**Hand-over after the visit to the café-chain buyer**

They need a commercial four-slot pop-up toaster for breakfast bars and small café kitchens. Their household toasters wear out, and one long toasting job ties up the whole machine. They would take 15,000 a year, at a factory cost of about €95 each.

**Use**
- Two orders run at once: each pair of slots is lowered, browned and cancelled on its own.
- Slices are up to 120 x 120 mm and 15 to 25 mm thick. Two heavy slices weigh 150 g together and must rise unaided.
- Toast 100 mm high must stand at least 10 mm proud by itself, without jumping out. Pieces 80 mm high must come at least 15 mm proud with a hand's help.
- Browning time is adjustable from 60 to 210 s.
- Lowering takes no more than 25 N. Staff also lean on the controls: allow 100 N at either end of travel.
- Each pair is lowered 200 times a day, 300 days a year, for five years.

**Place**
- Other machines stand on both sides and a wall behind, so everything is worked and cleaned from the front. Crumbs come out without tools.
- At most 380 mm wide, 400 mm deep with everything that sticks out except the cord, and 220 mm high without bread, because customers are served over it.
- At most 9 kg, as one person moves it to clean the counter.
- The kitchen reaches 35 °C. The outside is wiped with a damp cloth, never hosed.

**Supply and safety**
- 230 V from a CEE 7/3 socket, where the plug goes in either way round. The circuit leaves us 3,000 W.
- EN 60335-1 and EN 60335-2-48 apply.
- People poke knives into the slots. Once toasting ends, nothing within reach may be live.
- If the power fails, the toast comes up. If bread jams, the heat still ends on time.

## Design

## What the café asks of the machine

Two independent halves, each with two slots, one lever and one browning dial. The cases that size them:

- **Lowering:** 25 N at most, 300,000 times (200 x 300 x 5).
- **Leaning:** 100 N on a knob at either stop.
- **Rising:** carriage plus 150 g, on spring force alone.
- **Faults:** power failure, jammed bread, a plug turned round.

## Four slots between two neighbours

| Choice | Taken | Weighed | Why it loses |
|---|---|---|---|
| Slot direction | front to back | left to right | levers at the slots' ends would face the machines alongside |
| Timer boards | upright behind the cage | flat below it | about 30 mm more height makes 230, over the 220 limit, and crumbs fall there |
| Holding the carriage | latch that opens unless backed up | latch pulled off by a solenoid | it stays shut when the power fails |
| Elements | four in series per half | each across 230 V | 163 Ω instead of 10.2 Ω on the same card needs a far finer ribbon |
| Plinth | one plastic moulding | welded stainless | more operations and polishing, against the €95 aim |

Each opening is 140 x 28 mm over a chamber 138 long, so no ledge at its ends catches the toast. Elements stand 24 mm either side of a slot's centre. Slots in a pair are 62 mm apart, leaving 13.2 mm between back-to-back cards. The cage is 263 wide over its hood in a 330 shell, with wires and rising air beside it.

Eight elements of 325 W make 2,600 W, or 11.3 A. Each half draws 5.65 A.

## Lowering without jamming

The knob stands 70 mm in front of two 5 mm rods, and the bushes are 62 mm apart. Friction therefore multiplies the hand force. At the bottom the spring pulls 11 N, the switch pushes 4 N and the carriage weighs about 2.5 N: 12.5 N net. The hand needs 12.5 / (1 − 2 x 70/62 x μ), which is 19 N at μ = 0.15 and reaches 25 N at 0.22. Hence bushes of PPS with PTFE.

With 100 N on the knob at the bottom, the lower bushes land on the cage's lower flange, so the switch never takes the hand's force. The nearer rod gets about 70 N sideways. Bending is at most 2,730 N·mm over 12.3 mm³, or 222 MPa, which calls for hard-drawn wire. The 3 mm lever arm sees about 50 MPa at its 7.5 mm neck. Its upper tenon is pulled with about 320 N (8,100 N·mm over 25 mm).

## Up by 45, and 25 more by hand

The racks rest 88 mm below the top, so 100 mm toast stands 12 proud. Lifting the lever 25 mm brings an 80 mm piece 17 proud. Spring-held washers on the rods set the rest height and give way to that lift.

Undamped, about 0.26 J would throw a 0.25 kg carriage up at 1.4 m/s, and even slowed by 50 g of toast it would make that toast jump about 80 mm. A one-way dashpot of 40 N·s/m brings it in at about 3 N / 40 = 0.08 m/s.

## Keeping thin bread off the ribbon

Fixed wires 28 mm apart would let a 15 mm slice lean. Each slot therefore has two hinged wire guards. Wedges on the slider hold them 28.4 mm apart for loading. As the carriage sinks, a 0.3 N spring closes them, to 12.5 mm at the top if nothing stops them.

## Letting go when the power goes

The hook slopes 25° and its load acts 10 mm to one side of the pivot, so the carriage always tries to throw it open. A solenoid pin, 26 mm above the pivot, holds it shut. At a friction of 0.1 the 12.5 to 13 N load needs 13 x 15.6/26 = 7.8 N of the solenoid's 10 N; without friction it needs 8.7 N. Lifting the lever overpowers it, which is the cancel.

A double-pole switch, pressed by the carriage, and a double-pole relay both isolate the ribbon, whichever way the plug sits. The relay drops out when a counter ends, even if bread holds the carriage down. Relay, counter and 12 V supply aren't in the model yet, which shows only the bare boards.

## Cool boards behind a hot cage

A steel shield closes off the rear bay almost to the roof. Air enters that bay through slots in the floor and two windows in the deck. Crumbs fall through the deck into two front trays, and 45° chutes bring in those of the inner slots.

## Materials and processes at 15,000 a year

This volume pays for dies and moulds. Ferritic 430 serves for most of the stainless sheet, 304 for the drawn side panels and the lever arms, and galvanised steel for the deck, floor plate and heat shield, which nobody sees. The 430 and the galvanised steel follow the cost aim. The shell is 0.8 mm: at 1.5 it would gain about 1.8 kg and pass 9 kg.

| Pieces | Material | Process | What it asks of the shape |
|---|---|---|---|
| Cover | 430, 0.8 | blank, bend, roll, polish | one thickness, 50 mm shoulders |
| Side panels | 304, 0.8 | draw, pierce | rounded rim corners |
| Cage walls, hood | 430, 1 and 0.6 | progressive die; hood sides on the brake | bend radius of one thickness |
| Deck, floor plate, heat shield | DX51D, 1.5, 0.8, 1 | progressive die | tabs bent from their own windows |
| Sliders, racks, trays | 430, 2.5, 0.8, 0.5 | progressive die | bend reliefs |
| Chutes | 430, 0.6 | compound die | tabs bent over at assembly |
| Lever arms | 304, 3 | compound die | flat, with tenons to stake |
| Latches | DC01, 1.5 | blank, case-harden, plate | round corners, play on the pivot |
| Latch rivets | C10C | cold heading, plate | small head |
| Guards, cross wires | 304 wire, 1.6 | wire bender, resistance weld | one bend radius |
| Rods | 304 wire, 5 | cold heading, rolled groove | small head, stepped neck |
| Springs | 304 wire | coiler | hooked or closed ends |
| Base, fascia | PBT-GF30 V0 | injection moulding | draft, even walls |
| Knobs, tray pulls | PA6-GF30 | injection moulding | cored backs |
| Timer boards | FR4 | etched, machine-placed | 10 mm between mains and 12 V |

Bought: elements, solenoids, switches, potentiometers, dashpots, bushes, 350 °C thermal cut-outs, cord, wiring parts, feet and fasteners.

## From deck to shell

1. Fit latches, switches and solenoids to the deck.
2. Stack chutes, elements and guards on the rear wall; close with the front wall and hood.
3. Feed in the carriages, then the washers with their springs, the rods, the other springs, dashpots and cut-outs. Screw the cage to the deck.
4. Add the shield with its boards, and wire up.
5. Fit fascia and potentiometers to the shell, connect their wires and the cord, and lower the shell over the lever arms.
6. Screw on base, floor plate and feet; fit knobs and trays.
7. Test earth, insulation, release, and switch-off with a blocked carriage.

## Check against the brief

| Target | Verdict |
|---|---|
| Two independent pairs, worked and emptied from the front | met |
| 380 x 400 x 220 mm | met: 340 x 364 x 200, over knobs and cord grip |
| 9 kg | met: 7.5 kg |
| 3,000 W | met: 2,600 W |
| Slices 120 x 120 x 15–25 | met: 138 long, 28 wide, 133 deep with the rack down, guards close to 12.5 at the top |
| 100 mm toast 10 proud | 12 at the rest position; to be tested with 150 g, which may stop lower |
| 80 mm pieces 15 proud | met: 17 with the lever lifted |
| No jumping out | to be tested |
| 150 g rises | to be tested: 1.5 N spare before friction, about 0.5 N estimated after it |
| 25 N to lower | to be tested: 19 N at μ = 0.15, but over 25 N above μ = 0.22 |
| 100 N at the stops | to be tested, above all the staked tenons and the deck |
| 60–210 s | to be tested: 28–245 s estimated |
| 300,000 lowerings | to be tested; relay contacts are the doubtful part, so the relay must be one rated for 300,000 operations at 5.65 A |
| 35 °C kitchen | to be tested with a wall behind and machines alongside: boards estimated at 75–80 °C |
| Rise on power failure, heat off in a jam, both poles open | latch and double-pole switch provided; relay, counter and 12 V supply still to be added, then all to be tested |
| Wiped with a damp cloth | to be tested: the shell is stainless and plastic, but nothing is sealed |
| EN 60335 | to be tested |
| €95 | not costed; served by 430 and galvanised sheet and the moulded plinth |

Trade-offs, and what stays open:

- A stronger lift spring would help heavy bread but worsen the hand force. With more friction, 150 g may stop about 6 mm low, which leaves 100 mm toast 6 mm proud instead of 10. If the measured friction spoils either target, the bushes must stand farther apart.
- The guards keep a slice upright but do not centre its foot, so thin bread may brown unevenly.
- Run empty without a pause, the cut-outs may near 330 °C, close to their 350 °C. They work only once, so they need a cooler place or a higher rating if measurement confirms this.
- The solenoid must still give 8.7 N with a hot coil. If its 10 N are a cold figure, 20 K more already leaves about 8.6 N: the supplier must state the hot force, or a stronger one goes in.
- The lever may have to be held for about half a second until the 12 V supply starts.

design.py (build123d, millimetres) builds the pieces and their assembly, and ends with product, the parts list, where each made piece names the folder of its shop programs. Its other words: bodies: what moves as one, the first standing still; joins: how the copies of a body hold; joints: a tree, each at 0 in the pose drawn; holds_by: the pair that keeps a setting, or hand, or load; stops: copies that meet at the end of a range; loops: pins that close a linkage; followers: pushed along until they touch; springs: their two ends; cables: drawn only; comes_out: pulls right out; beside: lies by the product; yearly: how many are made in a year. Part 1 of 2:

FILE: design.py
"""Four-slot commercial pop-up toaster, 230 V 2600 W. Two halves work alone, each with two slots."""

from math import atan, cos, degrees, pi, radians, sin, tan

from build123d import *


X, Y, Z = Vector(1, 0, 0), Vector(0, 1, 0), Vector(0, 0, 1)
SIDES = (-1, 1)
ON, UNDER = (Align.CENTER, Align.CENTER, Align.MIN), (Align.CENTER, Align.CENTER, Align.MAX)
CUT = Mode.SUBTRACT

# Shell
WIDTH, DEPTH, HEIGHT, SHOULDER = 330, 330, 200, 50
FRONT = -DEPTH / 2
SKIN = 0.8
RIM, RIM_R, RIM_CORNER, SEAM = 15, 3.2, 4.5, 2  # the side panels' drawn rim
SLOT_W, SLOT_L, SLOT_Y, SLOT_PITCH, HALF_X = 28, 140, -15, 62, 66.5
SLOT_US = (-SLOT_PITCH / 2, SLOT_PITCH / 2)
SLOT_XS = [s * HALF_X + u for s in SIDES for u in SLOT_US]
LEVER_X, LEVER_SLOT_W, LEVER_SLOT_L, LEVER_SLOT_Z = 59, 7, 81, 128
VENT_L, VENT_W, VENT_PITCH = 30, 4, 9
CORD_Z, CORD_D, GRIP_HOLE, GRIP_FLATS = 48, 8.4, 14, 12.6  # strain relief hole 14 x 12.6
RETURNS = [(-84, -1, 38), (84, -1, 38), (0, 1, 280)]  # the cover's return flanges under dials and cord: middle, side, width

# Base, feet and trays
FOOT_H, FOOT_D, FOOT_TIP, FOOT_X, FOOT_Y = 15, 20, 14.5, 144, 156
FLARE = 5
BASE_WALL, BASE_RIM, LEDGE, SPINE, POST_D, POST_PILOT, PEG_D = 2.6, 3.5, 19, 24, 8.5, 2.9, 6
BAR_YS, BAR_W, RIB_T, RIB_H = (-119, 74), 12, 1.8, 5
FOOT_SEAT, DECK_T, PLATE_T, SPACER_D, SPACER_L = 7, 1.5, 0.8, 8, 15
PLATE_TOP = FOOT_H + PLATE_T
DECK_Z = PLATE_TOP + SPACER_L
BASE_TOP = DECK_Z + DECK_T
TRAY_X, PULL_W, PULL_H, PULL_R = 95, 79, 7, 3.5
PULL_BACK, PULL_WALL = -150, 1.6
TRAY_W, TRAY_H, TRAY_T, TRAY_BACK, TONGUE_W, TONGUE_L = 75, 5, 0.5, 62, 70, 10
NOSE_L, NOSE_SLOPE, RAIL_L, RAIL_Y, RAIL_H, RAIL_GAP, RAIL_FLARE = 7, 30, 178, -49, 7, 2.5, 1.3  # the rails open toward the mouth
TRAY_STOP = TRAY_BACK + 2 * TRAY_T * sin(radians(NOSE_SLOPE)) + NOSE_L * cos(radians(NOSE_SLOPE))
STAKE_D, STAKE_HEAD, STAKE_H = 2.5, 4, 0.7  # heat-staked pegs
PULL_PEGS = [(s * 25, PULL_BACK - 5.5) for s in SIDES]

# Fascia and knobs
DIAL_X, DIAL_Z, LOBE_R, FASCIA_TOP, FASCIA_T = 94, 57.5, 29, 60.5, 6
SCALE_R, SCALE_FROM, SCALE_TO, BADGE_W, BADGE_H, BADGE_Z = 17, 220, -40, 48, 16, 48
FASCIA_WALL, WELL_D = 2, 15
FASCIA_PEGS = [(s * 32, BADGE_Z) for s in SIDES]
SKIRT_D, SKIRT_H, GRIP_D, GRIP_TIP, GRIP_H, FLUTES = 26.5, 3, 15.5, 13.5, 17, 6
KNOB_Y = FRONT - FASCIA_T - 0.5
SHAFT_D, SHAFT_FLAT, SHAFT_L, BUSHING_HOLE, POT_TAB = 6, 1.5, 20, 7.3, 7.8  # 16 mm potentiometer, M7 bush
SET_SCREW_Z = 7.5
HANDLE_Y, HANDLE_Z, HANDLE_D, HANDLE_L = -177, 147, 17, 22
HANDLE_TAP, HANDLE_HOLE = 11, 14

# Cage, elements and guards
CAGE_L, CAGE_W, CAGE_T, CAGE_TOP, HOOD_T = SLOT_L - 2, 260, 1, 194.8, 0.6  # shorter than the openings, so that no ledge overhangs the toast
CAGE_FRONT, CAGE_REAR = SLOT_Y - CAGE_L / 2, SLOT_Y + CAGE_L / 2
FRONT_FLANGES, REAR_FLANGE, CEILING = (29.5, 34), 15, CAGE_TOP - CAGE_T  # the front wall's lower and upper flange
HOOD_TABS, HOOD_TAB_W = (SLOT_Y - 45, SLOT_Y + 45), 12  # they brace the cage against the lever's tilt
CARD_U, CARD_Z, CARD_H, CARD_T, CARD_TAB_Z, CARD_TAB, CARD_TAB_L = 24, 125, 134, 0.8, 38, 10, 5
RUNS, RUN_PITCH, TONGUE, END_PLAY = 18, 7, 16, 1.2
TERMINALS = [s * (RUNS - 1) / 2 * RUN_PITCH for s in SIDES]
GUARD_D, GUARD_U, GUARD_Z, GUARD_H, GUARD_PITCH, GUARD_R, GUARD_END, GUARD_SWING, GUARD_PLAY = 1.6, 15, 66, 120, 26.6, 3, CAGE_L / 2 + 6, 3.8, 0.65
CROSS_Z, CROSS_L, CROSS_SLOT, CROSS_U = 150, 186, 3.6, GUARD_U + GUARD_D - 0.04
EYE_Y, EYE_L, EYE_D, EYE_T = -121, 6, 1, 0.4 * GUARD_D  # the spring pulls at the wedge's end, so the guard doesn't twist
CHUTE_X, CHUTE_Z, CHUTE_SLOPE, CHUTE_L, CHUTE_T = TRAY_X - TRAY_W / 2 + 2, 22, 45, 58, 0.6  # its lower edge hangs over the tray
CHUTE_TAB, CHUTE_TAB_AT, CHUTE_TAB_L = 14, 31, 5
CUTOUT_Z, CUTOUT_PITCH, CUTOUT_TAP = 130, 24, 3  # between the two slots of a half, where no ribbon shines on the wall

# Carriage
STROKE, LIFT = 45, 25  # down from rest, and up for small slices
WEB_Y, WEB_T, ARM_T, ROD_Y, ROD_D = CAGE_FRONT - 9.5, 2.5, 3, -107, 5
BUSH_D, BUSH_FLANGE, EAR_W, EAR_L = 7, 1, 14, 20.5
EAR_LOW, EAR_HIGH = BASE_TOP + CAGE_T + BUSH_FLANGE + STROKE, 143
CATCH_Z, CATCH_W, CATCH_L = 98.5, 24, 46.5
ARM_LOW, ARM_HIGH, TENON, TENON_ZS = 107, 138, 7, (112.5, 132)
RACK_Z, RACK_H, RACK_T, FINGER_L, FINGERS, FINGER_PITCH = 112, 12, 0.8, 10.5, 7, 19
ROD_Z, ROD_HEAD, ROD_HEAD_H, NECK_D, NECK_CONE = BASE_TOP - 0.6, 8, 1.5, 4, 0.8
RING_D, RING_T, GROOVE_D, ROD_TIP = 7, 0.6, 3.2, 2.2  # groove for DIN 6799 size 3.2
WASHER_D, WASHER_BORE, WASHER_T = 9, 4.3, 0.8  # ISO 7089 M4
REST_Z = EAR_HIGH + WEB_T + BUSH_FLANGE  # the upper bushes come to rest under the washers, which the buffer springs press on the rods' shoulders
BUFFER_L = CEILING - REST_Z - WASHER_T
LIFT_U, LIFT_Y, LIFT_SPRING_L = 4.5, -110, CEILING - CATCH_Z - WEB_T
DAMPER_X, DAMPER_Y, DAMPER_D, DAMPER_L, DAMPER_ROD, DAMPER_STUD = 40.5, -134, 16, 80, 3, 8
HORN_Z, HORN_R = 161, 6.5  # where the damper's rod hooks into the arm

# Latch, solenoid and switch of the right half; the left is its mirror image
LATCH_U, LATCH_Y, LATCH_Z, LATCH_T, LATCH_SWING = 10, -136, 41, 1.5, 12  # the pivot stands LATCH_U outside the flange that it holds
LATCH_X = HALF_X + CATCH_W / 2 + LATCH_U
OVERTRAVEL, HOOK_LAP, HOOK_SLOPE, THROAT_U, BACK_U, TOE_U, LATCH_SPRING_V, LATCH_SPRING_L = 1, 2.5, 25, 1.5 - LATCH_U, 5, 14, 8, 18
JOURNAL_D, JOURNAL_L, RIVET_D, RIVET_HEAD, RIVET_HEAD_H = 5, 1.9, 3, 8, 1.5
COIL_L, COIL_W, COIL_H, COIL_T, COIL_AXIS, COIL_HOLES, CORE_L, PLUNGER_D, PLUNGER_STROKE = 39, 28, 24, 1.6, 13.1, 20, 12, 10, 6.5
PIN_D, PIN_OUT, PIN_GAP, PIN_V = 3, 8.5, 0.5, 26  # the gap lets the plunger seat on its core
COIL_X, COIL_Z = LATCH_X + BACK_U + PIN_GAP + PIN_OUT + COIL_L / 2, LATCH_Z + PIN_V
SWITCH_L, SWITCH_T, SWITCH_H, SWITCH_HOLES, SWITCH_Y, SWITCH_Z, SWITCH_PRESS = 36, 10.3, 18, 22.2, -122.5, 43, 4

# Boards and mains
SHIELD_Y, SHIELD_T, SHIELD_FLANGE, SHIELD_FOOT, SHIELD_TABS = 93, 1, 14, 100, (-24, 24)  # its rear face lies at SHIELD_Y
SHIELD_W, SHIELD_TOP, SHIELD_NOTCH = WIDTH - 2 * RIM - 2, HEIGHT - 3, 15  # the shell's rims just pass over it
INTAKE_Y, WINDOW_Y, WINDOW_L, WINDOW_W = 102, 131, 100, 24  # cool air comes through bottom plate and deck, behind the shield
BOARD_X, BOARD_Z, BOARD_L, BOARD_W, BOARD_T, SUPPORT_L, SUPPORT_HOLE = 88, 72, 118, 44, 1.6, 8, 4
SUPPORTS = [(a * (BOARD_L / 2 - 5), b * (BOARD_W / 2 - 5)) for a in SIDES for b in SIDES]
CONNECTORS, CONNECTOR_Y = {"mains": (-46.5, 7.5), "coil": (22, 5), "dial": (33.5, 5)}, -16  # first pin, pitch
SADDLE_X, SADDLE_YS, SADDLE_W, SADDLE_H = 142.5, (-135, -102, SLOT_Y, 62, SHIELD_Y), 12, 14
SADDLES = [(s * SADDLE_X, y) for s in SIDES for y in SADDLE_YS]
BLOCK_AT, EARTH_AT = (-17, 116), (17, 111)
PLUG_AT = (-70, 330, 19.75)

# Screws: M3 and M4 in nuts and tapped collars, tapping screws of 3.5 in the base's posts
CLEAR, CAGE_TAP, COLLAR_H, M3_CLEAR, M4_CLEAR = 3.8, 4, 1.1, 3.4, 5
CAGE_YS = (CAGE_FRONT - 9, CAGE_REAR + 9)
CAGE_SCREWS = [(s * x, y) for s in SIDES for x, y in zip((122, SLOT_XS[-1]), CAGE_YS)]  # clear of the sliders and of the elements' terminals
CASE_X, CASE_YS, BOND_Y = WIDTH / 2 - 9, (-130, 0, 130), 65
SIDE_SCREWS = [(s * CASE_X, y) for s in SIDES for y in CASE_YS]
COVER_SCREWS = [(s * x, k * (DEPTH / 2 - 9)) for s in SIDES for x, k in ((72, -1), (30, 1))]
CASE_SCREWS = SIDE_SCREWS + COVER_SCREWS
BOND_SCREWS = [(s * CASE_X, s * BOND_Y) for s in SIDES]  # they draw shell and deck together, steel on steel, for the earth
SPINE_SCREWS = [(0, y) for y in CAGE_YS]
SHIELD_SCREWS = [(s * x, SHIELD_Y - 8) for s in SIDES for x in (54, 114)]
FEET = [(a * FOOT_X, b * FOOT_Y) for a in SIDES for b in SIDES]


def facing(point, way):
    """A place whose z axis points that way."""
    return Plane(point, z_dir=way).location


def drill(points, way, d, reach=4):
    """Holes through the sheet that lies at these points."""
    with Locations(*[facing(p, way) for p in points]):
        Cylinder(d / 2, reach, mode=CUT)


def flange(corner, way, turn, width, reach, t, tip=1):
    """A flange bent square on an inside radius of t: the sheet runs along way to the outside corner, then reach along turn."""
    with BuildPart() as bent:
        with BuildSketch():
            with Locations((-2 * t, 2 * t)):
                Circle(2 * t)
                Circle(t, mode=CUT)
            Rectangle(2 * t, 2 * t, align=(Align.MAX, Align.MIN), mode=Mode.INTERSECT)
            with Locations((0, 2 * t)):
                Rectangle(t, reach - 2 * t, align=(Align.MAX, Align.MIN))
        extrude(amount=width / 2, both=True)
        fillet(bent.edges().filter_by(Axis.X).group_by(Axis.Y)[-1], tip)
    add(Plane(corner, x_dir=way, z_dir=way.cross(turn)) * bent.part)


def lance(corner, way, turn, width, reach, t, tip=1):
    """The same flange, bent out of a window with reliefs."""
    gap = max(1.5 * t, 2)
    with BuildPart() as window:
        with BuildSketch():
            with Locations((-3 * t, 0)):
                RectangleRounded(reach + 1.2 * t + gap, width + 2 * gap, 0.8, align=(Align.MIN, Align.CENTER))
                Rectangle(t, width, align=(Align.MIN, Align.CENTER), mode=CUT)
        extrude(amount=t)
    add(Plane(corner, x_dir=way, z_dir=turn) * window.part, mode=CUT)
    flange(corner, way, turn, width, reach, t, tip)


def collars(points, way, d, t):
    """Tapped holes, drawn out along way to lengthen the thread; the points lie on the sheet's far face."""
    with Locations(*[facing(p, way) for p in points]):
        Cylinder((d + t) / 2, t + COLLAR_H, align=ON)
        Cylinder(d / 2, t + COLLAR_H, align=ON, mode=CUT)


def stake_pegs(points, staked):
    """The ends of plastic pegs below these points: melted to heads, or as moulded."""
    with Locations(*points):
        if staked:
            Cylinder(STAKE_HEAD / 2, STAKE_H, align=UNDER)
        else:
            Cylinder(STAKE_D / 2, STAKE_H * (STAKE_HEAD / STAKE_D) ** 2, align=UNDER)


# Shell


def make_cover():
    with BuildPart() as cover:
        with BuildSketch(Plane.YZ):
            with Locations((0, BASE_TOP)):
                RectangleRounded(DEPTH, 2 * (HEIGHT - BASE_TOP), SHOULDER)
                RectangleRounded(DEPTH - 2 * SKIN, 2 * (HEIGHT - BASE_TOP - SKIN), SHOULDER - SKIN, mode=CUT)
                Rectangle(DEPTH + 2, HEIGHT, align=(Align.CENTER, Align.MAX), mode=CUT)
        extrude(amount=WIDTH / 2 - SEAM, both=True)
        with BuildSketch(Plane.XY.offset(HEIGHT)):
            with Locations(*[(x, SLOT_Y) for x in SLOT_XS]):
                RectangleRounded(SLOT_W, SLOT_L, 2)
        extrude(amount=-SKIN, mode=CUT)
        with BuildSketch(Plane.XZ):
            with Locations(*[(s * LEVER_X, LEVER_SLOT_Z) for s in SIDES]):
                SlotOverall(LEVER_SLOT_L, LEVER_SLOT_W, rotation=90)
            for s in SIDES:  # potentiometer bush and its locating tab
                with Locations((s * DIAL_X, DIAL_Z)):
                    Circle(BUSHING_HOLE / 2)
                    with Locations((POT_TAB, 0)):
                        Circle(1.5)
            with Locations(*FASCIA_PEGS):
                Circle(STAKE_D / 2 + 0.1)
        extrude(amount=DEPTH, mode=CUT)
        with BuildSketch(Plane.XZ):  # cord hole and rear vents
            with Locations((0, CORD_Z)):
                Circle(GRIP_HOLE / 2)
                Rectangle(GRIP_HOLE, GRIP_FLATS, mode=Mode.INTERSECT)
            with Locations((0, 120)), GridLocations(2 * VENT_L, VENT_PITCH, 4, 5):
                SlotOverall(VENT_L, VENT_W)
        extrude(amount=-DEPTH, mode=CUT)
        for x, s, width in RETURNS:  # screwed to the deck
            lance((x, s * DEPTH / 2, BASE_TOP), -Z, -s * Y, width, RIM, SKIN)
        drill([(x, y, BASE_TOP) for x, y in COVER_SCREWS], Z, M4_CLEAR)
    return cover.part


def side_form(inset, depth):
    """The side panel's outside, or with an inset its inside; y is the height above the floor."""
    with BuildPart() as form:
        with BuildSketch(Plane.XY.offset(-inset)) as outline:
            with Locations((0, BASE_TOP + inset)):
                Rectangle(DEPTH - 2 * SKIN - 2 * inset, HEIGHT - SKIN - BASE_TOP - 2 * inset, align=(Align.CENTER, Align.MIN))
            fillet(outline.vertices().group_by(Axis.Y)[-1], SHOULDER - SKIN - inset)
            fillet(outline.vertices().group_by(Axis.Y)[0], RIM_CORNER - inset)
        extrude(amount=inset - depth)
        fillet(form.edges().group_by(Axis.Z)[-1], RIM_R - inset)
    return form.part


def make_side_panel():
    with BuildPart() as panel:
        add(side_form(0, RIM))
        add(side_form(SKIN, RIM), mode=CUT)
        drill([(y, BASE_TOP, CASE_X - WIDTH / 2) for y in (*CASE_YS, BOND_Y)], Y, M4_CLEAR)
    return panel.part


def plinth(inset, top):
    """The flared body of the base, or with an inset the room under it."""
    with BuildPart() as body:
        with BuildSketch(Plane.XY.offset(FOOT_H)):
            Rectangle(WIDTH + 2 * (FLARE - inset), DEPTH + 2 * (FLARE - inset))
        extrude(amount=top - FOOT_H, taper=degrees(atan(FLARE / (BASE_TOP - FOOT_H))))
        fillet(body.edges().group_by(Axis.Z)[1], 1.5)
    return body.part


def make_base():
    with BuildPart() as base:
        add(plinth(0, BASE_TOP))
        add(plinth(BASE_WALL, DECK_Z - BASE_WALL), mode=CUT)
        with BuildSketch(Plane.XY.offset(DECK_Z)):  # seat for the deck, round a locating peg
            RectangleRounded(WIDTH - 2 * BASE_RIM, DEPTH - 2 * BASE_RIM, 3)
            Circle(PEG_D / 2, mode=CUT)
        extrude(amount=DECK_T, mode=CUT)
        with BuildSketch(Plane.XY.offset(DECK_Z)) as windows:  # a spine and two bars carry the deck
            Rectangle(WIDTH - 2 * LEDGE, DEPTH - 2 * LEDGE)
            Rectangle(SPINE, DEPTH, mode=CUT)
            with Locations(*[(0, y) for y in BAR_YS]):
                Rectangle(WIDTH, BAR_W, mode=CUT)
            fillet(windows.vertices(), 6)
        extrude(amount=-BASE_WALL, mode=CUT)
        with BuildSketch(Plane.YZ):  # ribs stiffen the bars
            with Locations(*[(y, DECK_Z - BASE_WALL) for y in BAR_YS]):
                Trapezoid(RIB_T, RIB_H, 88.5, align=(Align.CENTER, Align.MIN), rotation=180)
        extrude(amount=WIDTH / 2, both=True)
        with Locations(*[(x, y, PLATE_TOP) for x, y in FEET]):
            Cone(POST_D / 2 - 0.3, POST_D / 2, DECK_Z - BASE_WALL - PLATE_TOP, align=ON)
        for points, d in ((FEET, POST_PILOT), (CASE_SCREWS, M4_CLEAR), (SPINE_SCREWS + BOND_SCREWS, SPACER_D + 1.5)):
            with Locations(*[(x, y, PLATE_TOP) for x, y in points]):
                Cone(d / 2 + 0.15, d / 2, DECK_Z - PLATE_TOP, align=ON, mode=CUT)
        with BuildSketch(Plane.XZ.offset(DEPTH / 2)) as mouths:  # for the trays
            with Locations(*[(s * TRAY_X, FOOT_H) for s in SIDES]):
                Trapezoid(PULL_W + 1, PULL_H + 0.4, 87, align=(Align.CENTER, Align.MIN))
            fillet(mouths.vertices().group_by(Axis.Y)[-1], PULL_R + 0.3)
        extrude(amount=FLARE + 1, both=True, mode=CUT)
    return base.part


def make_deck():
    t, anchor = DECK_T, LATCH_X + THROAT_U - LATCH_SPRING_L - 4
    with BuildPart() as deck:
        with BuildSketch(Plane.XY.offset(DECK_Z)):
            RectangleRounded(WIDTH - 2 * BASE_RIM - 1, DEPTH - 2 * BASE_RIM - 1, 4)
            with Locations(*[(s * 83, SLOT_Y) for s in SIDES]):  # crumbs fall through
                RectangleRounded(86, CAGE_L + 2, 3, mode=CUT)
            with Locations(*[(s * 24, SLOT_Y) for s in SIDES]), GridLocations(0, 2 * VENT_PITCH, 1, 7):
                SlotOverall(VENT_L - 10, VENT_W, mode=CUT)
            with Locations(*[(s * BOARD_X, WINDOW_Y) for s in SIDES]):
                RectangleRounded(WINDOW_L, WINDOW_W, 6, mode=CUT)
            with Locations(*[(x, SHIELD_Y - SHIELD_T / 2) for x in SHIELD_TABS]):
                SlotOverall(HOOD_TAB_W + 1, 1.6, mode=CUT)
            with Locations(*[(s * (CAGE_W / 2 + 1 + HOOD_T / 2), y) for s in SIDES for y in HOOD_TABS]):
                SlotOverall(HOOD_TAB_W + 1, 1.6, rotation=90, mode=CUT)
            for points, d in (([(0, 0)], PEG_D + 0.4), ([(x, ROD_Y) for x in SLOT_XS], ROD_HEAD + 1.5), ([BLOCK_AT], M3_CLEAR), ([EARTH_AT], 4),
                              (CAGE_SCREWS + SPINE_SCREWS + SHIELD_SCREWS + CASE_SCREWS + BOND_SCREWS + [(s * DAMPER_X, DAMPER_Y) for s in SIDES], M4_CLEAR),
                              (SADDLES, SUPPORT_HOLE)):
                with Locations(*points):
                    Circle(d / 2, mode=CUT)
        extrude(amount=t)
        for s in SIDES:  # four tabs a half carry the switch, the latch, its spring and the solenoid
            lance((s * HALF_X, SWITCH_Y + SWITCH_T / 2 + t, DECK_Z), Y, Z, SWITCH_HOLES + 9, SWITCH_Z + 7 - DECK_Z, t)
            drill([(s * HALF_X + k * SWITCH_HOLES / 2, SWITCH_Y + SWITCH_T / 2, SWITCH_Z) for k in SIDES], Y, M3_CLEAR)
            lance((s * LATCH_X, LATCH_Y - JOURNAL_L / 2 - t, DECK_Z), -Y, Z, 12, LATCH_Z + 6 - DECK_Z, t)
            drill([(s * LATCH_X, LATCH_Y - JOURNAL_L / 2, LATCH_Z)], Y, RIVET_D + 0.1)
            lance((s * anchor, LATCH_Y - t / 2, DECK_Z), -Y, Z, 8, LATCH_Z + LATCH_SPRING_V + 3.5 - DECK_Z, t)
            drill([(s * (anchor + 1), LATCH_Y, LATCH_Z + LATCH_SPRING_V)], Y, 2)
            lance((s * COIL_X, LATCH_Y - COIL_AXIS, DECK_Z), Y, Z, COIL_HOLES + 9, COIL_Z + 5 - DECK_Z, t)
            drill([(s * COIL_X + k * COIL_HOLES / 2, LATCH_Y - COIL_AXIS, COIL_Z) for k in SIDES], Y, M3_CLEAR)
    return deck.part

def make_bottom_plate():
    with BuildPart() as plate:
        with BuildSketch(Plane.XY.offset(FOOT_H)):
            RectangleRounded(WIDTH + 2, DEPTH + 2, 4)
            with Locations(*[(s * TRAY_X, FRONT) for s in SIDES]):  # a finger reaches the pulls from below
                RectangleRounded(PULL_W + 2, 2 * (PULL_BACK + 1 - FRONT), 2, mode=CUT)
            with Locations((0, SLOT_Y - 20)), GridLocations(48, 2 * VENT_PITCH, 2, 12):
                SlotOverall(VENT_L, VENT_W, mode=CUT)
            with Locations((0, INTAKE_Y)), GridLocations(48, VENT_PITCH, 6, 5):
                SlotOverall(VENT_L, VENT_W, mode=CUT)
            with Locations(*FEET, *SPINE_SCREWS):
                Circle(M4_CLEAR / 2, mode=CUT)
        extrude(amount=PLATE_T)
        for s in SIDES:  # two rails, wider than the mouth at their front ends, steer each tray to a stop
            for k in SIDES:
                lance((s * TRAY_X + k * (TRAY_W / 2 + RAIL_GAP + PLATE_T), RAIL_Y, FOOT_H), k * X.rotate(Axis.Z, k * RAIL_FLARE), Z, RAIL_L, RAIL_H, PLATE_T)
            lance((s * TRAY_X, TRAY_STOP + PLATE_T, FOOT_H), Y, Z, 20, RAIL_H, PLATE_T)
    return plate.part


def make_tray():
    t, top = TRAY_T, PLATE_TOP + TRAY_H
    bend = Plane((0, TRAY_BACK, PLATE_TOP + 2 * t))
    with BuildPart() as tray:
        with BuildSketch(Plane.XY.offset(PLATE_TOP)):
            with Locations((0, PULL_BACK + 0.5)):
                Rectangle(TRAY_W - 4 * t, TRAY_BACK - PULL_BACK - 0.5, align=(Align.CENTER, Align.MIN))
            with Locations((0, PULL_BACK)):
                RectangleRounded(TONGUE_W, 2 * TONGUE_L, 2)
            with Locations(*PULL_PEGS):
                Circle(STAKE_D / 2 + 0.1, mode=CUT)
        extrude(amount=t)
        revolve(tray.faces().sort_by(Axis.Y)[-1], Axis(bend.origin, X), NOSE_SLOPE)
        with BuildSketch(bend.rotated((NOSE_SLOPE, 0, 0)).offset(-2 * t)) as nose:  # tapered and turned up, it rides onto the bottom plate
            Trapezoid(TRAY_W - 4 * t, NOSE_L, 60, align=(Align.CENTER, Align.MIN))
            fillet(nose.vertices().group_by(Axis.Y)[-1], 2)
        extrude(amount=t)
        for s in SIDES:
            flange((s * TRAY_W / 2, (PULL_BACK + TRAY_BACK - 0.5) / 2, PLATE_TOP), s * X, Z, TRAY_BACK - PULL_BACK - 2.5, TRAY_H, t)
        with BuildSketch(Plane.YZ):  # the rims slope, to duck under the mouth
            Polygon((TRAY_BACK - 12, top), (TRAY_BACK, top - 2.4), (TRAY_BACK, top), align=None)
        extrude(amount=TRAY_W, both=True, mode=CUT)
    return tray.part


def pull_form(inset):
    """The tray pull's body, or with an inset the hollow for a finger."""
    with BuildPart() as form:
        with BuildSketch(Plane.XZ) as front:
            Trapezoid(PULL_W - 2 * inset, PULL_H - inset, 87, align=(Align.CENTER, Align.MIN))
            fillet(front.vertices().group_by(Axis.Y)[-1], PULL_R - inset)
        extrude(amount=DEPTH)
        with BuildSketch():
            with Locations((0, PULL_BACK - inset)):
                Rectangle(WIDTH, 50, align=(Align.CENTER, Align.MAX))
        extrude(amount=PULL_H + 1, taper=3, mode=Mode.INTERSECT)
        add(Pos(0, 0, -FOOT_H) * plinth(inset, BASE_TOP), mode=Mode.INTERSECT)  # flush with the base
    return form.part


def make_tray_pull(staked=True):
    seat = PLATE_TOP + TRAY_T - FOOT_H
    with BuildPart() as pull:
        add(pull_form(0))
        add(pull_form(PULL_WALL), mode=CUT)
        with Locations((0, PULL_BACK, 0)):  # the tray's tongue passes under the rear wall
            Box(TONGUE_W + 1, 3 * PULL_WALL, seat, align=ON, mode=CUT)
        with Locations(*[(x, y, seat) for x, y in PULL_PEGS]):
            Cone(2, 2.1, PULL_H - PULL_WALL - seat, align=ON)
            Cylinder(STAKE_D / 2, TRAY_T, align=UNDER)
        stake_pegs([(x, y, seat - TRAY_T) for x, y in PULL_PEGS], staked)
    return pull.part


# Fascia and knobs


def fascia_form(inset):
    """The fascia's body, or with an inset its hollow; y is the height above the floor."""
    with BuildPart() as form:
        with BuildSketch():
            with Locations((0, BASE_TOP + 0.2 + inset)):
                Rectangle(2 * (DIAL_X + LOBE_R - inset), DIAL_Z - BASE_TOP - 0.2 - inset, align=(Align.CENTER, Align.MIN))
                Rectangle(2 * DIAL_X, FASCIA_TOP - BASE_TOP - 0.2 - 2 * inset, align=(Align.CENTER, Align.MIN))
            with Locations(*[(s * DIAL_X, DIAL_Z) for s in SIDES]):
                Circle(LOBE_R - inset)
            with Locations((0, BASE_TOP + 0.2 + inset)):
                Rectangle(WIDTH, LOBE_R, align=(Align.CENTER, Align.MAX), mode=CUT)
        extrude(amount=FASCIA_T - inset)
        draft(form.faces().filter_by(lambda f: abs(f.normal_at().Z) < 0.1), Plane.XY, 2)
    return form.part


def make_fascia(staked=True):
    dials = [(s * DIAL_X, DIAL_Z) for s in SIDES]
    with BuildPart() as fascia:
        add(fascia_form(0))
        add(fascia_form(FASCIA_WALL), mode=CUT)
        with Locations(*dials):  # wells for the potentiometers' nuts
            Cone(WELL_D / 2 + FASCIA_WALL, WELL_D / 2 + FASCIA_WALL + 0.2, FASCIA_T - FASCIA_WALL, align=ON)
            with Locations((0, 0, FASCIA_WALL)):
                Cone(WELL_D / 2, WELL_D / 2 + 0.2, FASCIA_T - FASCIA_WALL, align=ON, mode=CUT)
            Cylinder(BUSHING_HOLE / 2 + 0.25, FASCIA_WALL, align=ON, mode=CUT)
            with Locations((POT_TAB + 1, 0)):
                Box(4, 3, 1, align=ON, mode=CUT)
        with BuildSketch(mode=Mode.PRIVATE) as scale_mark:  # it widens toward darker toast
            with BuildLine():
                inner = CenterArc((0, 0), SCALE_R, SCALE_FROM, SCALE_TO - SCALE_FROM)
                outer = ThreePointArc(inner @ 0 * (1 + 1.2 / SCALE_R), inner @ 0.5 * (1 + 2.8 / SCALE_R), inner @ 1 * (1 + 4.4 / SCALE_R))
                Line(inner @ 0, outer @ 0)
                TangentArc(inner @ 1, outer @ 1, tangent=inner % 1)
            make_face()
        with BuildSketch(Plane.XY.offset(FASCIA_T)):
            with Locations(*dials):
                add(scale_mark.sketch)
        extrude(amount=0.7, both=True, mode=CUT)
        with BuildSketch(Plane.XY.offset(FASCIA_T)):  # blank oval pad
            with Locations((0, BADGE_Z)):
                Ellipse(BADGE_W / 2, BADGE_H / 2)
        extrude(amount=0.9)
        with Locations(*[(x, y, -SKIN) for x, y in FASCIA_PEGS]):
            Cone(STAKE_D / 2, STAKE_D / 2 + 0.08, FASCIA_T - FASCIA_WALL + SKIN, align=ON)
        stake_pegs([(x, y, -SKIN) for x, y in FASCIA_PEGS], staked)
    return fascia.part


def make_browning_knob(tapped=True):
    top = SKIRT_H + GRIP_H
    with BuildPart() as knob:
        Cone(SKIRT_D / 2, SKIRT_D / 2 - 0.2, SKIRT_H, align=ON)
        fillet(knob.edges().group_by(Axis.Z)[-1], 0.8)
        with Locations((0, 0, SKIRT_H)):
            Cone(GRIP_D / 2, GRIP_TIP / 2, GRIP_H, align=ON)
        with PolarLocations(GRIP_D / 2 + 5.05, FLUTES), Locations(Location((0, 0, SKIRT_H + 1), (0, -9, 0))):
            Cylinder(5, GRIP_H + 2, align=ON, mode=CUT)
        with Locations((0, 0, top)):
            Cylinder(4.5, 0.5, align=UNDER, mode=CUT)
        with Locations((-SKIRT_D / 2 + 2.8, 0, SKIRT_H)):  # pointer
            Box(3, 1, 0.4, align=UNDER, mode=CUT)
        with BuildSketch():  # bore for a 6 mm D shaft
            Circle(SHAFT_D / 2 + 0.2)
            with Locations((0, -SHAFT_FLAT - 0.2)):
                Rectangle(2 * SHAFT_D, SHAFT_D, align=(Align.CENTER, Align.MAX), mode=CUT)
        extrude(amount=top - 3, taper=0.55, mode=CUT)
        Cone(5.5, 4.5, SKIRT_H + 1.5, align=ON, mode=CUT)  # cored out
        if tapped:  # M3 set screw from below
            with Locations(facing((0, 0, SET_SCREW_Z), -Y)):
                Cylinder(1.5, GRIP_D, align=ON, mode=CUT)
    return knob.part


def make_lever_knob(tapped=True):
    with BuildPart() as knob:
        with BuildSketch(Plane.XZ):
            with BuildLine():
                flank = TangentArc((HANDLE_D / 2, 0), (2.6, HANDLE_L - 1.4), tangent=(-0.02, 1))
                TangentArc((0, HANDLE_L), flank @ 1, tangent=(1, 0))
                Polyline((0, HANDLE_L), (0, 0), flank @ 0)
            make_face()
            Polygon((4, 0), (6.6, 0), (5.15, 11), (4.15, 11), align=None, mode=CUT)  # cored out
        revolve()
        Cone(1.55, 1.25, HANDLE_L - 3.5, align=ON, mode=CUT)
        if tapped:  # M4 for the stud that draws two halves onto the arm
            Cylinder(1.65, HANDLE_HOLE, align=ON, mode=CUT)
            Cylinder(2, HANDLE_TAP, align=ON, mode=CUT)
    return knob.part


# Cage


def make_cage_wall(front):
    """The front or the rear wall; its inner face lies on y = 0."""
    t, out, inside = (CAGE_T, -Y, CAGE_FRONT) if front else (CAGE_T, Y, CAGE_REAR)
    shut = CROSS_U - (CROSS_Z - GUARD_Z) * sin(radians(GUARD_SWING)) - GUARD_D / 2 - 0.05
    wide = CROSS_U + CROSS_SLOT / 2 + 1.3 * front  # the slots keep the guard 4 off the ribbon; the wedge must not pinch it in the front one
    with BuildPart() as wall:
        with BuildSketch(Plane.XZ):
            with Locations((0, (BASE_TOP + CAGE_TOP) / 2)):
                Rectangle(CAGE_W, CAGE_TOP - BASE_TOP - 4 * t)
            with Locations(*[(x, 0) for x in SLOT_XS]):
                with Locations((0, RACK_Z + (LIFT - STROKE - RACK_H) / 2)):
                    SlotOverall(STROKE + LIFT + RACK_H + 4, 2.4, rotation=90, mode=CUT)
                if front:  # the rack's fingers pass here when it is put in
                    with Locations((0, RACK_Z - RACK_T)):
                        SlotOverall(2 * FINGER_L + 3, 3.4, mode=CUT)
                for s in SIDES:
                    with Locations((s * GUARD_U, GUARD_Z)):
                        Circle(GUARD_D / 2 + 0.15, mode=CUT)
                    with Locations((s * (shut + wide) / 2, CROSS_Z)):
                        SlotOverall(wide - shut, CROSS_SLOT, mode=CUT)
                    with Locations(*[(s * CARD_U, CARD_Z + k * CARD_TAB_Z) for k in SIDES]):
                        SlotOverall(CARD_TAB + 1.4, CARD_T + 0.4, rotation=90, mode=CUT)
                    if not front:  # the elements' terminals stand 3 clear of the steel
                        with Locations(*[(s * CARD_U, CARD_Z + z) for z in TERMINALS]):
                            RectangleRounded(7.5, 12.5, 1, mode=CUT)
            for s in SIDES:
                with Locations(Location((s * CHUTE_X, CHUTE_Z), -s * CHUTE_SLOPE)), Locations((-s * CHUTE_TAB_AT, CHUTE_T / 2)):
                    SlotOverall(CHUTE_TAB + 1.4, 1.2, mode=CUT)
        extrude(amount=t, dir=out)
        for z, way, reach, rod in zip((BASE_TOP, CAGE_TOP), (-Z, Z), FRONT_FLANGES, (ROD_D, NECK_D)):
            flange((0, 0, z), way, out, CAGE_W, reach if front else REAR_FLANGE, t, 2)
            collars([(x, y - inside, z) for x, y in CAGE_SCREWS + SPINE_SCREWS if (y < SLOT_Y) == front], -way, CAGE_TAP, t)
            if front:
                drill([(x, ROD_Y - inside, z) for x in SLOT_XS], Z, rod + 0.25)
        if front:  # each lift spring's loop goes through two holes
            drill([(s * (HALF_X + LIFT_U), LIFT_Y + k * 3.6 - inside, CAGE_TOP) for s in SIDES for k in SIDES], Z, 3.2)
        else:
            collars([(s * HALF_X, t, CUTOUT_Z + k * CUTOUT_PITCH / 2) for s in SIDES for k in SIDES], -Y, CUTOUT_TAP, t)
    return wall.part


def make_front_wall():
    return make_cage_wall(True)


def make_rear_wall():
    return make_cage_wall(False)


def make_hood():
    t, half, lip = HOOD_T, CAGE_W / 2 + 1 + HOOD_T, HEIGHT - SKIN - 0.5 - CAGE_TOP
    length, mouth_w, mouth_l = CAGE_L + 2 * REAR_FLANGE, SLOT_W + 2, SLOT_L - 1
    with BuildPart() as hood:
        with BuildSketch(Plane.XY.offset(CAGE_TOP)):
            with Locations((0, SLOT_Y)):
                Rectangle(2 * half - 4 * t, length)
            with Locations(*[(x, SLOT_Y) for x in SLOT_XS]):
                RectangleRounded(mouth_w + 6 * t, mouth_l + 6 * t, 0.5, mode=CUT)
                Rectangle(mouth_w + 6 * t, mouth_l - 7)
                Rectangle(mouth_w - 2, mouth_l + 6 * t)
                Rectangle(mouth_w + 4 * t, mouth_l + 4 * t, mode=CUT)
            with Locations(*CAGE_SCREWS, *SPINE_SCREWS):
                Circle(M4_CLEAR / 2, mode=CUT)
        extrude(amount=t)
        for s in SIDES:
            for x in SLOT_XS:  # lips on all four sides lead heat and steam up to the cover's openings
                flange((x + s * mouth_w / 2, SLOT_Y, CAGE_TOP), -s * X, Z, mouth_l - 7, lip, t)
                flange((x, SLOT_Y + s * mouth_l / 2, CAGE_TOP), -s * Y, Z, mouth_w - 2, lip, t)
            flange((s * half, SLOT_Y, CAGE_TOP + t), s * X, -Z, length, CAGE_TOP + t - BASE_TOP - 0.5, t, 2)
            with BuildSketch(Plane.YZ.offset(s * (half - t / 2))):  # tabs into the deck
                with Locations(*[(y, BASE_TOP) for y in HOOD_TABS]):
                    RectangleRounded(HOOD_TAB_W, 8, 2)
            extrude(amount=t / 2, both=True)
    return hood.part


def make_heat_shield():
    """Its rear face lies on y = 0. It stands between the cage and the boards, which it carries; the wires pass its lower corners."""
    t, half, low = SHIELD_T, SHIELD_W / 2, BASE_TOP + 0.5
    with BuildPart() as shield:
        with BuildSketch(Plane.XZ) as wall:
            with Locations((0, low)):
                Rectangle(SHIELD_W, SHIELD_TOP - 2 * t - low, align=(Align.CENTER, Align.MIN))
            with Locations(*[(s * half, BASE_TOP) for s in SIDES]):
                RectangleRounded(2 * SHIELD_NOTCH, 2 * (SADDLE_H + 3), 3, mode=CUT)
            fillet(wall.vertices().group_by(Axis.Y)[-2].filter_by(lambda v: abs(v.X) > half - 1), 2)
            with Locations(*[(x, BASE_TOP) for x in SHIELD_TABS]):  # tabs into the deck
                RectangleRounded(HOOD_TAB_W, 8, 2)
            with Locations(*[(s * BOARD_X + x, BOARD_Z + z) for s in SIDES for x, z in SUPPORTS]):
                Circle(SUPPORT_HOLE / 2, mode=CUT)
        extrude(amount=t)
        flange((0, 0, SHIELD_TOP), Z, -Y, SHIELD_W, SHIELD_FLANGE, t, 2)
        for s in SIDES:
            lance((s * (half - SHIELD_NOTCH - SHIELD_FOOT / 2), 0, BASE_TOP), -Z, -Y, SHIELD_FOOT, SHIELD_FLANGE, t, 2)
        collars([(x, y - SHIELD_Y, BASE_TOP) for x, y in SHIELD_SCREWS], Z, CAGE_TAP, t)
    return shield.part


def make_chute(bent=True):
    """About its lower edge. Its tabs are bent over outside the walls, and tie them together."""
    t, corner = CHUTE_T, CAGE_L / 2 + CAGE_T + CHUTE_T + 0.1
    with BuildPart() as chute:
        with BuildSketch():
            RectangleRounded(CHUTE_L, CAGE_L, 1, align=(Align.MAX, Align.CENTER))
            with Locations((-CHUTE_TAB_AT, 0)):
                if bent:
                    Rectangle(CHUTE_TAB, 2 * corner - 4 * t)
                else:
                    RectangleRounded(CHUTE_TAB, 2 * (corner + CHUTE_TAB_L - 4 * t + 0.75 * pi * t), 2)
        extrude(amount=t)
        for s in SIDES if bent else ():
            flange((-CHUTE_TAB_AT, s * corner, t), s * Y, -Z, CHUTE_TAB, CHUTE_TAB_L, t, 2)
    return chute.part


def guard_path():
    """Corners (y, z) of a guard's wire, from pivot to pivot."""
    ys = [(k - 2.5) * GUARD_PITCH for k in range(6)]
    return [(-GUARD_END, 0), *[(y, z) for k, y in enumerate(ys) for z in ((GUARD_H, 0) if k % 2 else (0, GUARD_H))], (GUARD_END, 0)]


def make_guard():
    with BuildPart() as guard:
        with BuildLine(Plane.YZ):
            FilletPolyline(*guard_path(), radius=GUARD_R)
        with BuildSketch(Plane.XZ.offset(GUARD_END)):
            Circle(GUARD_D / 2)
        sweep()
    return guard.part


def make_cross_wire():
    """About the eye that is flattened and pierced in its front end for the spring's hook."""
    neck = EYE_L / 2 + 1.2 * GUARD_D
    with BuildPart() as wire:
        with BuildSketch(Plane.XY.offset(EYE_L / 2)) as flat:
            SlotOverall(1.96 * GUARD_D, EYE_T, rotation=90)
        with BuildSketch(Plane.XY.offset(neck)) as section:
            Circle(GUARD_D / 2)
        loft()
        extrude(flat.sketch, -EYE_L)
        extrude(section.sketch, CROSS_L - EYE_L / 2 - neck)
        drill([(0, 0, 0)], X, EYE_D)
    return wire.part


# Carriage and latch


def make_slider():
    """Its rear face lies on y = 0. Two wedges hold the guards open; the middle flange is latched and presses the switch."""
    t, u, wedge = WEB_T, SLOT_PITCH / 2, CROSS_U - GUARD_D / 2
    post, slit, bar, tip = u - wedge - 1.25 * t, CROSS_Z - LIFT - 2, CATCH_Z + 2 * WEB_T, CEILING - LIFT
    with BuildPart() as slider:
        with BuildSketch(Plane.XZ) as web:
            Polygon((0, bar), (u - 11, bar), (u - 11, EAR_LOW + 2 * t), (u + 12, EAR_LOW + 2 * t), (u + 12, RACK_Z + 2), (u + wedge, slit),
                    (u + wedge, CROSS_Z + 6), (u + 8, tip), (u - 8, tip), (u - wedge, CROSS_Z + 6), (u - wedge, slit), (post, slit),
                    (post, ARM_HIGH + 2), (0, ARM_HIGH + 2), align=None)
            mirror(about=Plane.YZ)
            fillet(web.vertices(), 1)
            with Locations(*[(s * (HALF_X - LEVER_X), z) for s in SIDES for z in TENON_ZS]):  # the arm takes the inner pair
                Rectangle(ARM_T + 0.1, TENON + 0.1, mode=CUT)
        extrude(amount=t)
        for x in SLOT_US:
            flange((x, 0, EAR_LOW), -Z, -Y, EAR_W, EAR_L, t, 3)
            lance((x, 0, EAR_HIGH), -Z, -Y, EAR_W, EAR_L, t, 3)
            drill([(x, ROD_Y - WEB_Y, z + t / 2) for z in (EAR_LOW, EAR_HIGH)], Z, BUSH_D)
        flange((0, 0, CATCH_Z), -Z, -Y, CATCH_W, CATCH_L, t)
        drill([(s * LIFT_U, LIFT_Y + k * 4.2 - WEB_Y, CATCH_Z + t / 2) for s in SIDES for k in SIDES], Z, 4.5)  # the lift spring's loop takes the outer pair
    return slider.part


def make_lever_arm(staked=True):
    """x and y are the product's y and z."""
    root, notch = WEB_Y - WEB_T, (FRONT + 2.5, HANDLE_Z - 5.5)
    with BuildPart() as arm:
        with BuildSketch() as outline:
            Polygon((HANDLE_Y - 3, HANDLE_Z - 8.2), (FRONT + 1, HANDLE_Z - 12.8), (root, ARM_LOW), (root, ARM_HIGH), notch, (HANDLE_Y + 6, HANDLE_Z + 5), align=None)
            with Locations((HANDLE_Y, HANDLE_Z)):
                Circle(HANDLE_D / 2 + 0.4)
                Circle(2.15, mode=CUT)
            with Locations((DAMPER_Y, HORN_Z)):
                SlotCenterPoint((0, -15), (0, 0), 2 * HORN_R)
                Circle(DAMPER_ROD / 2 + 0.3, mode=CUT)
            fillet([outline.vertices().sort_by_distance(p)[0] for p in (notch, *[(DAMPER_Y + s * HORN_R, ARM_HIGH) for s in SIDES])], 2)
            with Locations(*[(root, z) for z in TENON_ZS]):
                Rectangle(WEB_T + (0 if staked else 1.2), TENON, align=(Align.MIN, Align.CENTER))
        extrude(amount=ARM_T / 2, both=True)
        if staked:
            with Locations(*[(WEB_Y + 0.3, z) for z in TENON_ZS]):
                Box(0.6, TENON + 1, ARM_T + 1.5)
    return arm.part

def make_rack():
    t = RACK_T
    with BuildPart() as rack:
        with BuildSketch(Plane.YZ) as blade:
            with Locations((WEB_Y + 2 * t, RACK_Z - 2 * t)):
                Rectangle(CAGE_REAR + 4 - WEB_Y, RACK_H - 2 * t, align=(Align.MIN, Align.MAX))
            fillet(blade.vertices().group_by(Axis.X)[-1], 3)
        extrude(amount=t / 2, both=True)
        flange((-t / 2, WEB_Y, RACK_Z - t - RACK_H / 2), -Y, X, RACK_H - 2 * t, 12, t)
        for k in range(FINGERS):
            s = SIDES[k % 2]
            flange((-s * t / 2, SLOT_Y + (k - (FINGERS - 1) / 2) * FINGER_PITCH, RACK_Z), Z, s * X, 8, FINGER_L + t / 2, t, 2)
    return rack.part


ROD_GROOVE = CAGE_TOP + RING_T - ROD_Z


def rod_profile():
    """(r, z) from the head's face up. The rest washer sits on the cone, and slides on the neck."""
    r, neck, top = ROD_D / 2, NECK_D / 2, ROD_GROOVE + ROD_TIP
    cone = REST_Z - ROD_Z - NECK_CONE * (ROD_D - WASHER_BORE) / (ROD_D - NECK_D)
    return [(r, 0), (r, cone), (neck, cone + NECK_CONE), (neck, top - 0.5), (neck - 0.5, top), (0, top)]


def make_rod():
    with BuildPart() as rod:
        with BuildSketch(Plane.XZ):
            Polygon((0, 0), *rod_profile(), align=None)
            with Locations((GROOVE_D / 2, ROD_GROOVE)):
                Rectangle(ROD_D, RING_T + 0.05, align=(Align.MIN, Align.MAX), mode=CUT)
        revolve()
        Cylinder(ROD_HEAD / 2, ROD_HEAD_H, align=UNDER)
    return rod.part


def make_latch():
    """About its pivot; heel and toe stop it on the deck. The hook slopes and overhangs the pivot, so the carriage throws it open
    unless the solenoid's pin backs it up."""
    hook, heel, top = CATCH_Z - STROKE + WEB_T + OVERTRAVEL - LATCH_Z, BASE_TOP - LATCH_Z, PIN_V + 7
    toe, nose = (heel + TOE_U * sin(radians(LATCH_SWING))) / cos(radians(LATCH_SWING)), -LATCH_U - HOOK_LAP
    tip, root = (hook - (u + LATCH_U) * tan(radians(HOOK_SLOPE)) for u in (nose, THROAT_U))
    with BuildPart() as latch:
        with BuildSketch() as outline:
            Polygon((-16, heel), (-12, heel), (-5, toe), (TOE_U + 0.4, toe), (TOE_U + 0.4, toe + 4), (BACK_U, 8), (BACK_U, top), (THROAT_U, top),
                    (nose, tip + 1), (nose, tip), (THROAT_U, root), (THROAT_U, 3), (-16, heel + 4), align=None)
            fillet(outline.vertices(), 0.5)
            Circle((JOURNAL_D + 0.25) / 2, mode=CUT)
            with Locations((THROAT_U + 3.5, LATCH_SPRING_V)):
                Circle(1, mode=CUT)
        extrude(amount=LATCH_T / 2, both=True)
    return latch.part


def make_latch_rivet(staked=True):
    """Its shoulder bears on the deck's tab at z = 0."""
    with BuildPart() as rivet:
        Cylinder(JOURNAL_D / 2, JOURNAL_L, align=ON)
        with Locations((0, 0, JOURNAL_L)):
            Cylinder(RIVET_HEAD / 2, RIVET_HEAD_H, align=ON)
        Cylinder(RIVET_D / 2, DECK_T + (0 if staked else 2.5), align=UNDER)
        if staked:
            with Locations((0, 0, -DECK_T)):
                Cylinder(2.5, 0.9, align=UNDER)
    return rivet.part


SPRINGS = {"Lift spring": (1, 15, LIFT_SPRING_L), "Buffer spring": (0.5, 6, BUFFER_L),
           "Guard spring": (0.25, 4, 2 * CROSS_U - EYE_T), "Latch spring": (0.4, 4, LATCH_SPRING_L)}  # wire, outside, fitted length


def make_tube(wall, outer, length):
    with BuildPart() as tube:
        Cylinder(outer / 2, length, align=ON)
        Cylinder(outer / 2 - wall, length, align=ON, mode=CUT)
    return tube.part


def make_spring(name):
    return make_tube(*SPRINGS[name])


def make_timer_board():
    with BuildPart() as board:
        with BuildSketch():
            RectangleRounded(BOARD_L, BOARD_W, 2)
            with Locations(*SUPPORTS):
                Circle(SUPPORT_HOLE / 2, mode=CUT)
        extrude(amount=BOARD_T)
    return board.part


# Bought parts


def make_foot():
    with BuildPart() as foot:
        Cone(FOOT_TIP / 2, FOOT_D / 2, FOOT_H, align=ON)
        fillet(foot.edges().sort_by(Axis.Z)[0], 1.5)
        Cylinder(CLEAR / 2, FOOT_H, align=ON, mode=CUT)
        Cylinder(4, FOOT_H - FOOT_SEAT, align=ON, mode=CUT)
    return foot.part


def make_screw(d, length, head, high, point):
    with BuildPart() as screw:
        Cylinder(head / 2, high, align=ON)
        fillet(screw.edges().sort_by(Axis.Z)[-1], high / 2)
        with Locations((0, 0, high)), PolarLocations(0, 2, angular_range=180):
            Box(d, d / 5, high / 2, align=UNDER, mode=CUT)
        Cylinder(d / 2, length - point, align=UNDER)
        with Locations((0, 0, point - length)):
            Cone(max(d / 10, d / 2 - point), d / 2, point, align=UNDER)
    return screw.part


def make_pin(d, length):
    """A threaded stud or a set screw from z = 0 down."""
    with BuildPart() as pin:
        Cylinder(d / 2, length, align=UNDER)
        chamfer(pin.edges().sort_by(Axis.Z)[0], 0.12 * d)
    return pin.part


def make_clinch_stud(d, length):
    with BuildPart() as stud:
        Cylinder(d / 2, length, align=ON)
        chamfer(stud.edges().sort_by(Axis.Z)[-1], 0.12 * d)
    return stud.part


def make_nut(d, flats, high, corners=6):
    with BuildPart() as nut:
        with BuildSketch():
            RegularPolygon(flats / 2, corners, major_radius=False)
            Circle(d / 2, mode=CUT)
        extrude(amount=high)
    return nut.part


def make_e_ring():
    with BuildPart() as ring:
        with BuildSketch():
            Circle(RING_D / 2)
            Circle(GROOVE_D / 2, mode=CUT)
            Rectangle(RING_D, 2.7, align=(Align.MIN, Align.CENTER), mode=CUT)
        extrude(amount=RING_T)
    return ring.part


def make_bush():
    """Split, with a barb that springs out behind the slider's ear."""
    bore, neck = ROD_D / 2 + 0.1, BUSH_D / 2 - 0.03
    with BuildPart() as bush:
        with BuildSketch(Plane.XZ):
            Polygon((bore, -5), (neck - 0.2, -5), (neck + 0.4, -WEB_T - 0.1), (neck, -WEB_T - 0.1), (neck, 0), (5, 0), (5, BUSH_FLANGE), (bore, BUSH_FLANGE), align=None)
        revolve(revolution_arc=335)
    return bush.part


def make_element_card():
    """The ribbon lies on its +x face; the terminals point to +y."""
    with BuildPart() as card:
        with BuildSketch(Plane.YZ):
            Rectangle(CAGE_L - END_PLAY, CARD_H)
            with GridLocations(0, 2 * CARD_TAB_Z, 1, 2):
                RectangleRounded(CAGE_L + 2 * CARD_TAB_L, CARD_TAB, 3)  # round corners find the walls' slots
            with Locations(*[(CAGE_L / 2, z) for z in TERMINALS]):
                Rectangle(2 * TONGUE, 8)
        extrude(amount=CARD_T / 2, both=True)
    return card.part


def make_element_ribbon():
    reach = CAGE_L / 2 - 6
    with BuildPart() as ribbon:
        with BuildSketch(Plane.YZ.offset(CARD_T / 2)):
            with GridLocations(0, RUN_PITCH, 1, RUNS):
                Rectangle(2 * reach + 1.2, 1.2)
            with Locations(*[(SIDES[k % 2] * reach, TERMINALS[0] + (k + 0.5) * RUN_PITCH) for k in range(RUNS - 1)]):
                Rectangle(1.2, RUN_PITCH)
            with Locations(*[(reach, z) for z in TERMINALS]):
                Rectangle(CAGE_L / 2 + TONGUE - reach, 4.8, align=(Align.MIN, Align.CENTER))
        extrude(amount=0.3)
    return ribbon.part


def make_solenoid_frame():
    """About its axis, x; the base faces -y and the pin comes out at -x."""
    with BuildPart() as frame:
        with BuildSketch():
            with Locations((0, -COIL_AXIS)):
                Rectangle(COIL_L, COIL_H, align=(Align.CENTER, Align.MIN))
            with Locations((0, COIL_T - COIL_AXIS)):
                Rectangle(COIL_L - 2 * COIL_T, COIL_H, align=(Align.CENTER, Align.MIN), mode=CUT)
        extrude(amount=COIL_W / 2, both=True)
        with Locations(facing((-COIL_L / 2, 0, 0), X)):  # the core that the plunger seats on
            Cylinder(PLUNGER_D / 2, CORE_L, align=ON)
            Cylinder(PIN_D / 2 + 0.1, CORE_L, align=ON, mode=CUT)
        drill([(COIL_L / 2, 0, 0)], X, PLUNGER_D + 0.2)
        drill([(s * COIL_HOLES / 2, -COIL_AXIS, 0) for s in SIDES], Y, 3)
    return frame.part


def make_solenoid_coil():
    with BuildPart() as coil:
        with Locations(facing((0, 0, 0), X)):
            Cylinder(COIL_H - COIL_AXIS - 0.4, COIL_L - 2 * COIL_T)
            Cylinder(PLUNGER_D / 2 + 0.1, COIL_L, mode=CUT)
        with GridLocations(8, 0, 2, 1):  # solder tags
            Box(2.8, COIL_H - COIL_AXIS + 3, 0.5, align=(Align.CENTER, Align.MIN, Align.CENTER))
        drill([(0, 0, 0)], X, PLUNGER_D + 0.2, COIL_L)
    return coil.part


def make_solenoid_plunger():
    """Seated on the core; a collar on the pin keeps it in the frame."""
    with BuildPart() as plunger:
        with Locations(facing((CORE_L - COIL_L / 2, 0, 0), X)):
            Cylinder(PLUNGER_D / 2, COIL_L - CORE_L + 2, align=ON)
            Cylinder(PIN_D / 2, CORE_L + PIN_OUT, align=UNDER)
            with Locations((0, 0, -CORE_L - PLUNGER_STROKE)):
                Cylinder(PIN_D, 0.6, align=UNDER)
        fillet(plunger.edges().sort_by(Axis.X)[0], 1)
    return plunger.part


def make_damper_cylinder():
    with BuildPart() as cylinder:
        Cylinder(DAMPER_D / 2, DAMPER_L, align=ON)
        Cylinder(2, DAMPER_STUD, align=UNDER)
        with Locations((0, 0, 2)):
            Cylinder(DAMPER_D / 2 - 0.8, DAMPER_L - 4, align=ON, mode=CUT)
        drill([(0, 0, DAMPER_L - 1)], Z, DAMPER_ROD + 0.2)
    return cylinder.part


def make_damper_rod():
    """Piston and rod where the carriage rests, from the cylinder's foot; the hook points to +x."""
    piston, hook = STROKE + 3, HORN_Z - BASE_TOP
    with BuildPart() as rod:
        with BuildLine(Plane.XZ):
            FilletPolyline((0, piston), (0, hook), (LEVER_X - DAMPER_X + 6, hook), radius=DAMPER_ROD)
        with BuildSketch(Plane.XY.offset(piston)):
            Circle(DAMPER_ROD / 2)
        sweep()
        with Locations((0, 0, piston)):
            Cylinder(DAMPER_D / 2 - 0.85, 4, align=ON)
    return rod.part


SWITCH_TABS = [(SWITCH_L / 2 + 8, b * 3.3, c * 4.5) for b in SIDES for c in SIDES]


def make_switch_body():
    with BuildPart() as body:
        Box(SWITCH_L, SWITCH_T, SWITCH_H)
        fillet(body.edges().filter_by(Axis.Y), 1)
        drill([(s * SWITCH_HOLES / 2, 0, 0) for s in SIDES], Y, 3.1, SWITCH_T)
        Cylinder(2.6, SWITCH_H / 2, align=ON, mode=CUT)
        with Locations(*SWITCH_TABS):  # push-on tabs 4.8 x 0.5; their sleeved receptacles are 7.5 x 4.5 x 19
            Box(9, 0.5, 4.8, align=(Align.MAX, Align.CENTER, Align.CENTER))
    return body.part


def make_switch_button():
    with BuildPart() as button:
        Cylinder(2.5, 9, align=UNDER)
        fillet(button.edges().sort_by(Axis.Z)[-1], 1)
    return button.part


POT_LUGS = [(x, -17.5, -3.5) for x in (-5, 0, 5)]


def make_potentiometer_body():
    with BuildPart() as body:
        Cylinder(8.25, 8.5, align=UNDER)
        with Locations((0, -6.25, -2.6)):
            Box(14, 12.5, 1.4)
        with Locations(*POT_LUGS):
            Box(2.2, 8, 0.5, align=(Align.CENTER, Align.MIN, Align.CENTER))
        with Locations((POT_TAB, 0, 0.5)):
            Box(0.9, 2.4, 2)
        Cylinder(3.5, 7, align=ON)
        with Locations((0, 0, -1.5)):
            Cylinder(SHAFT_D / 2 + 0.06, 9, align=ON, mode=CUT)
    return body.part
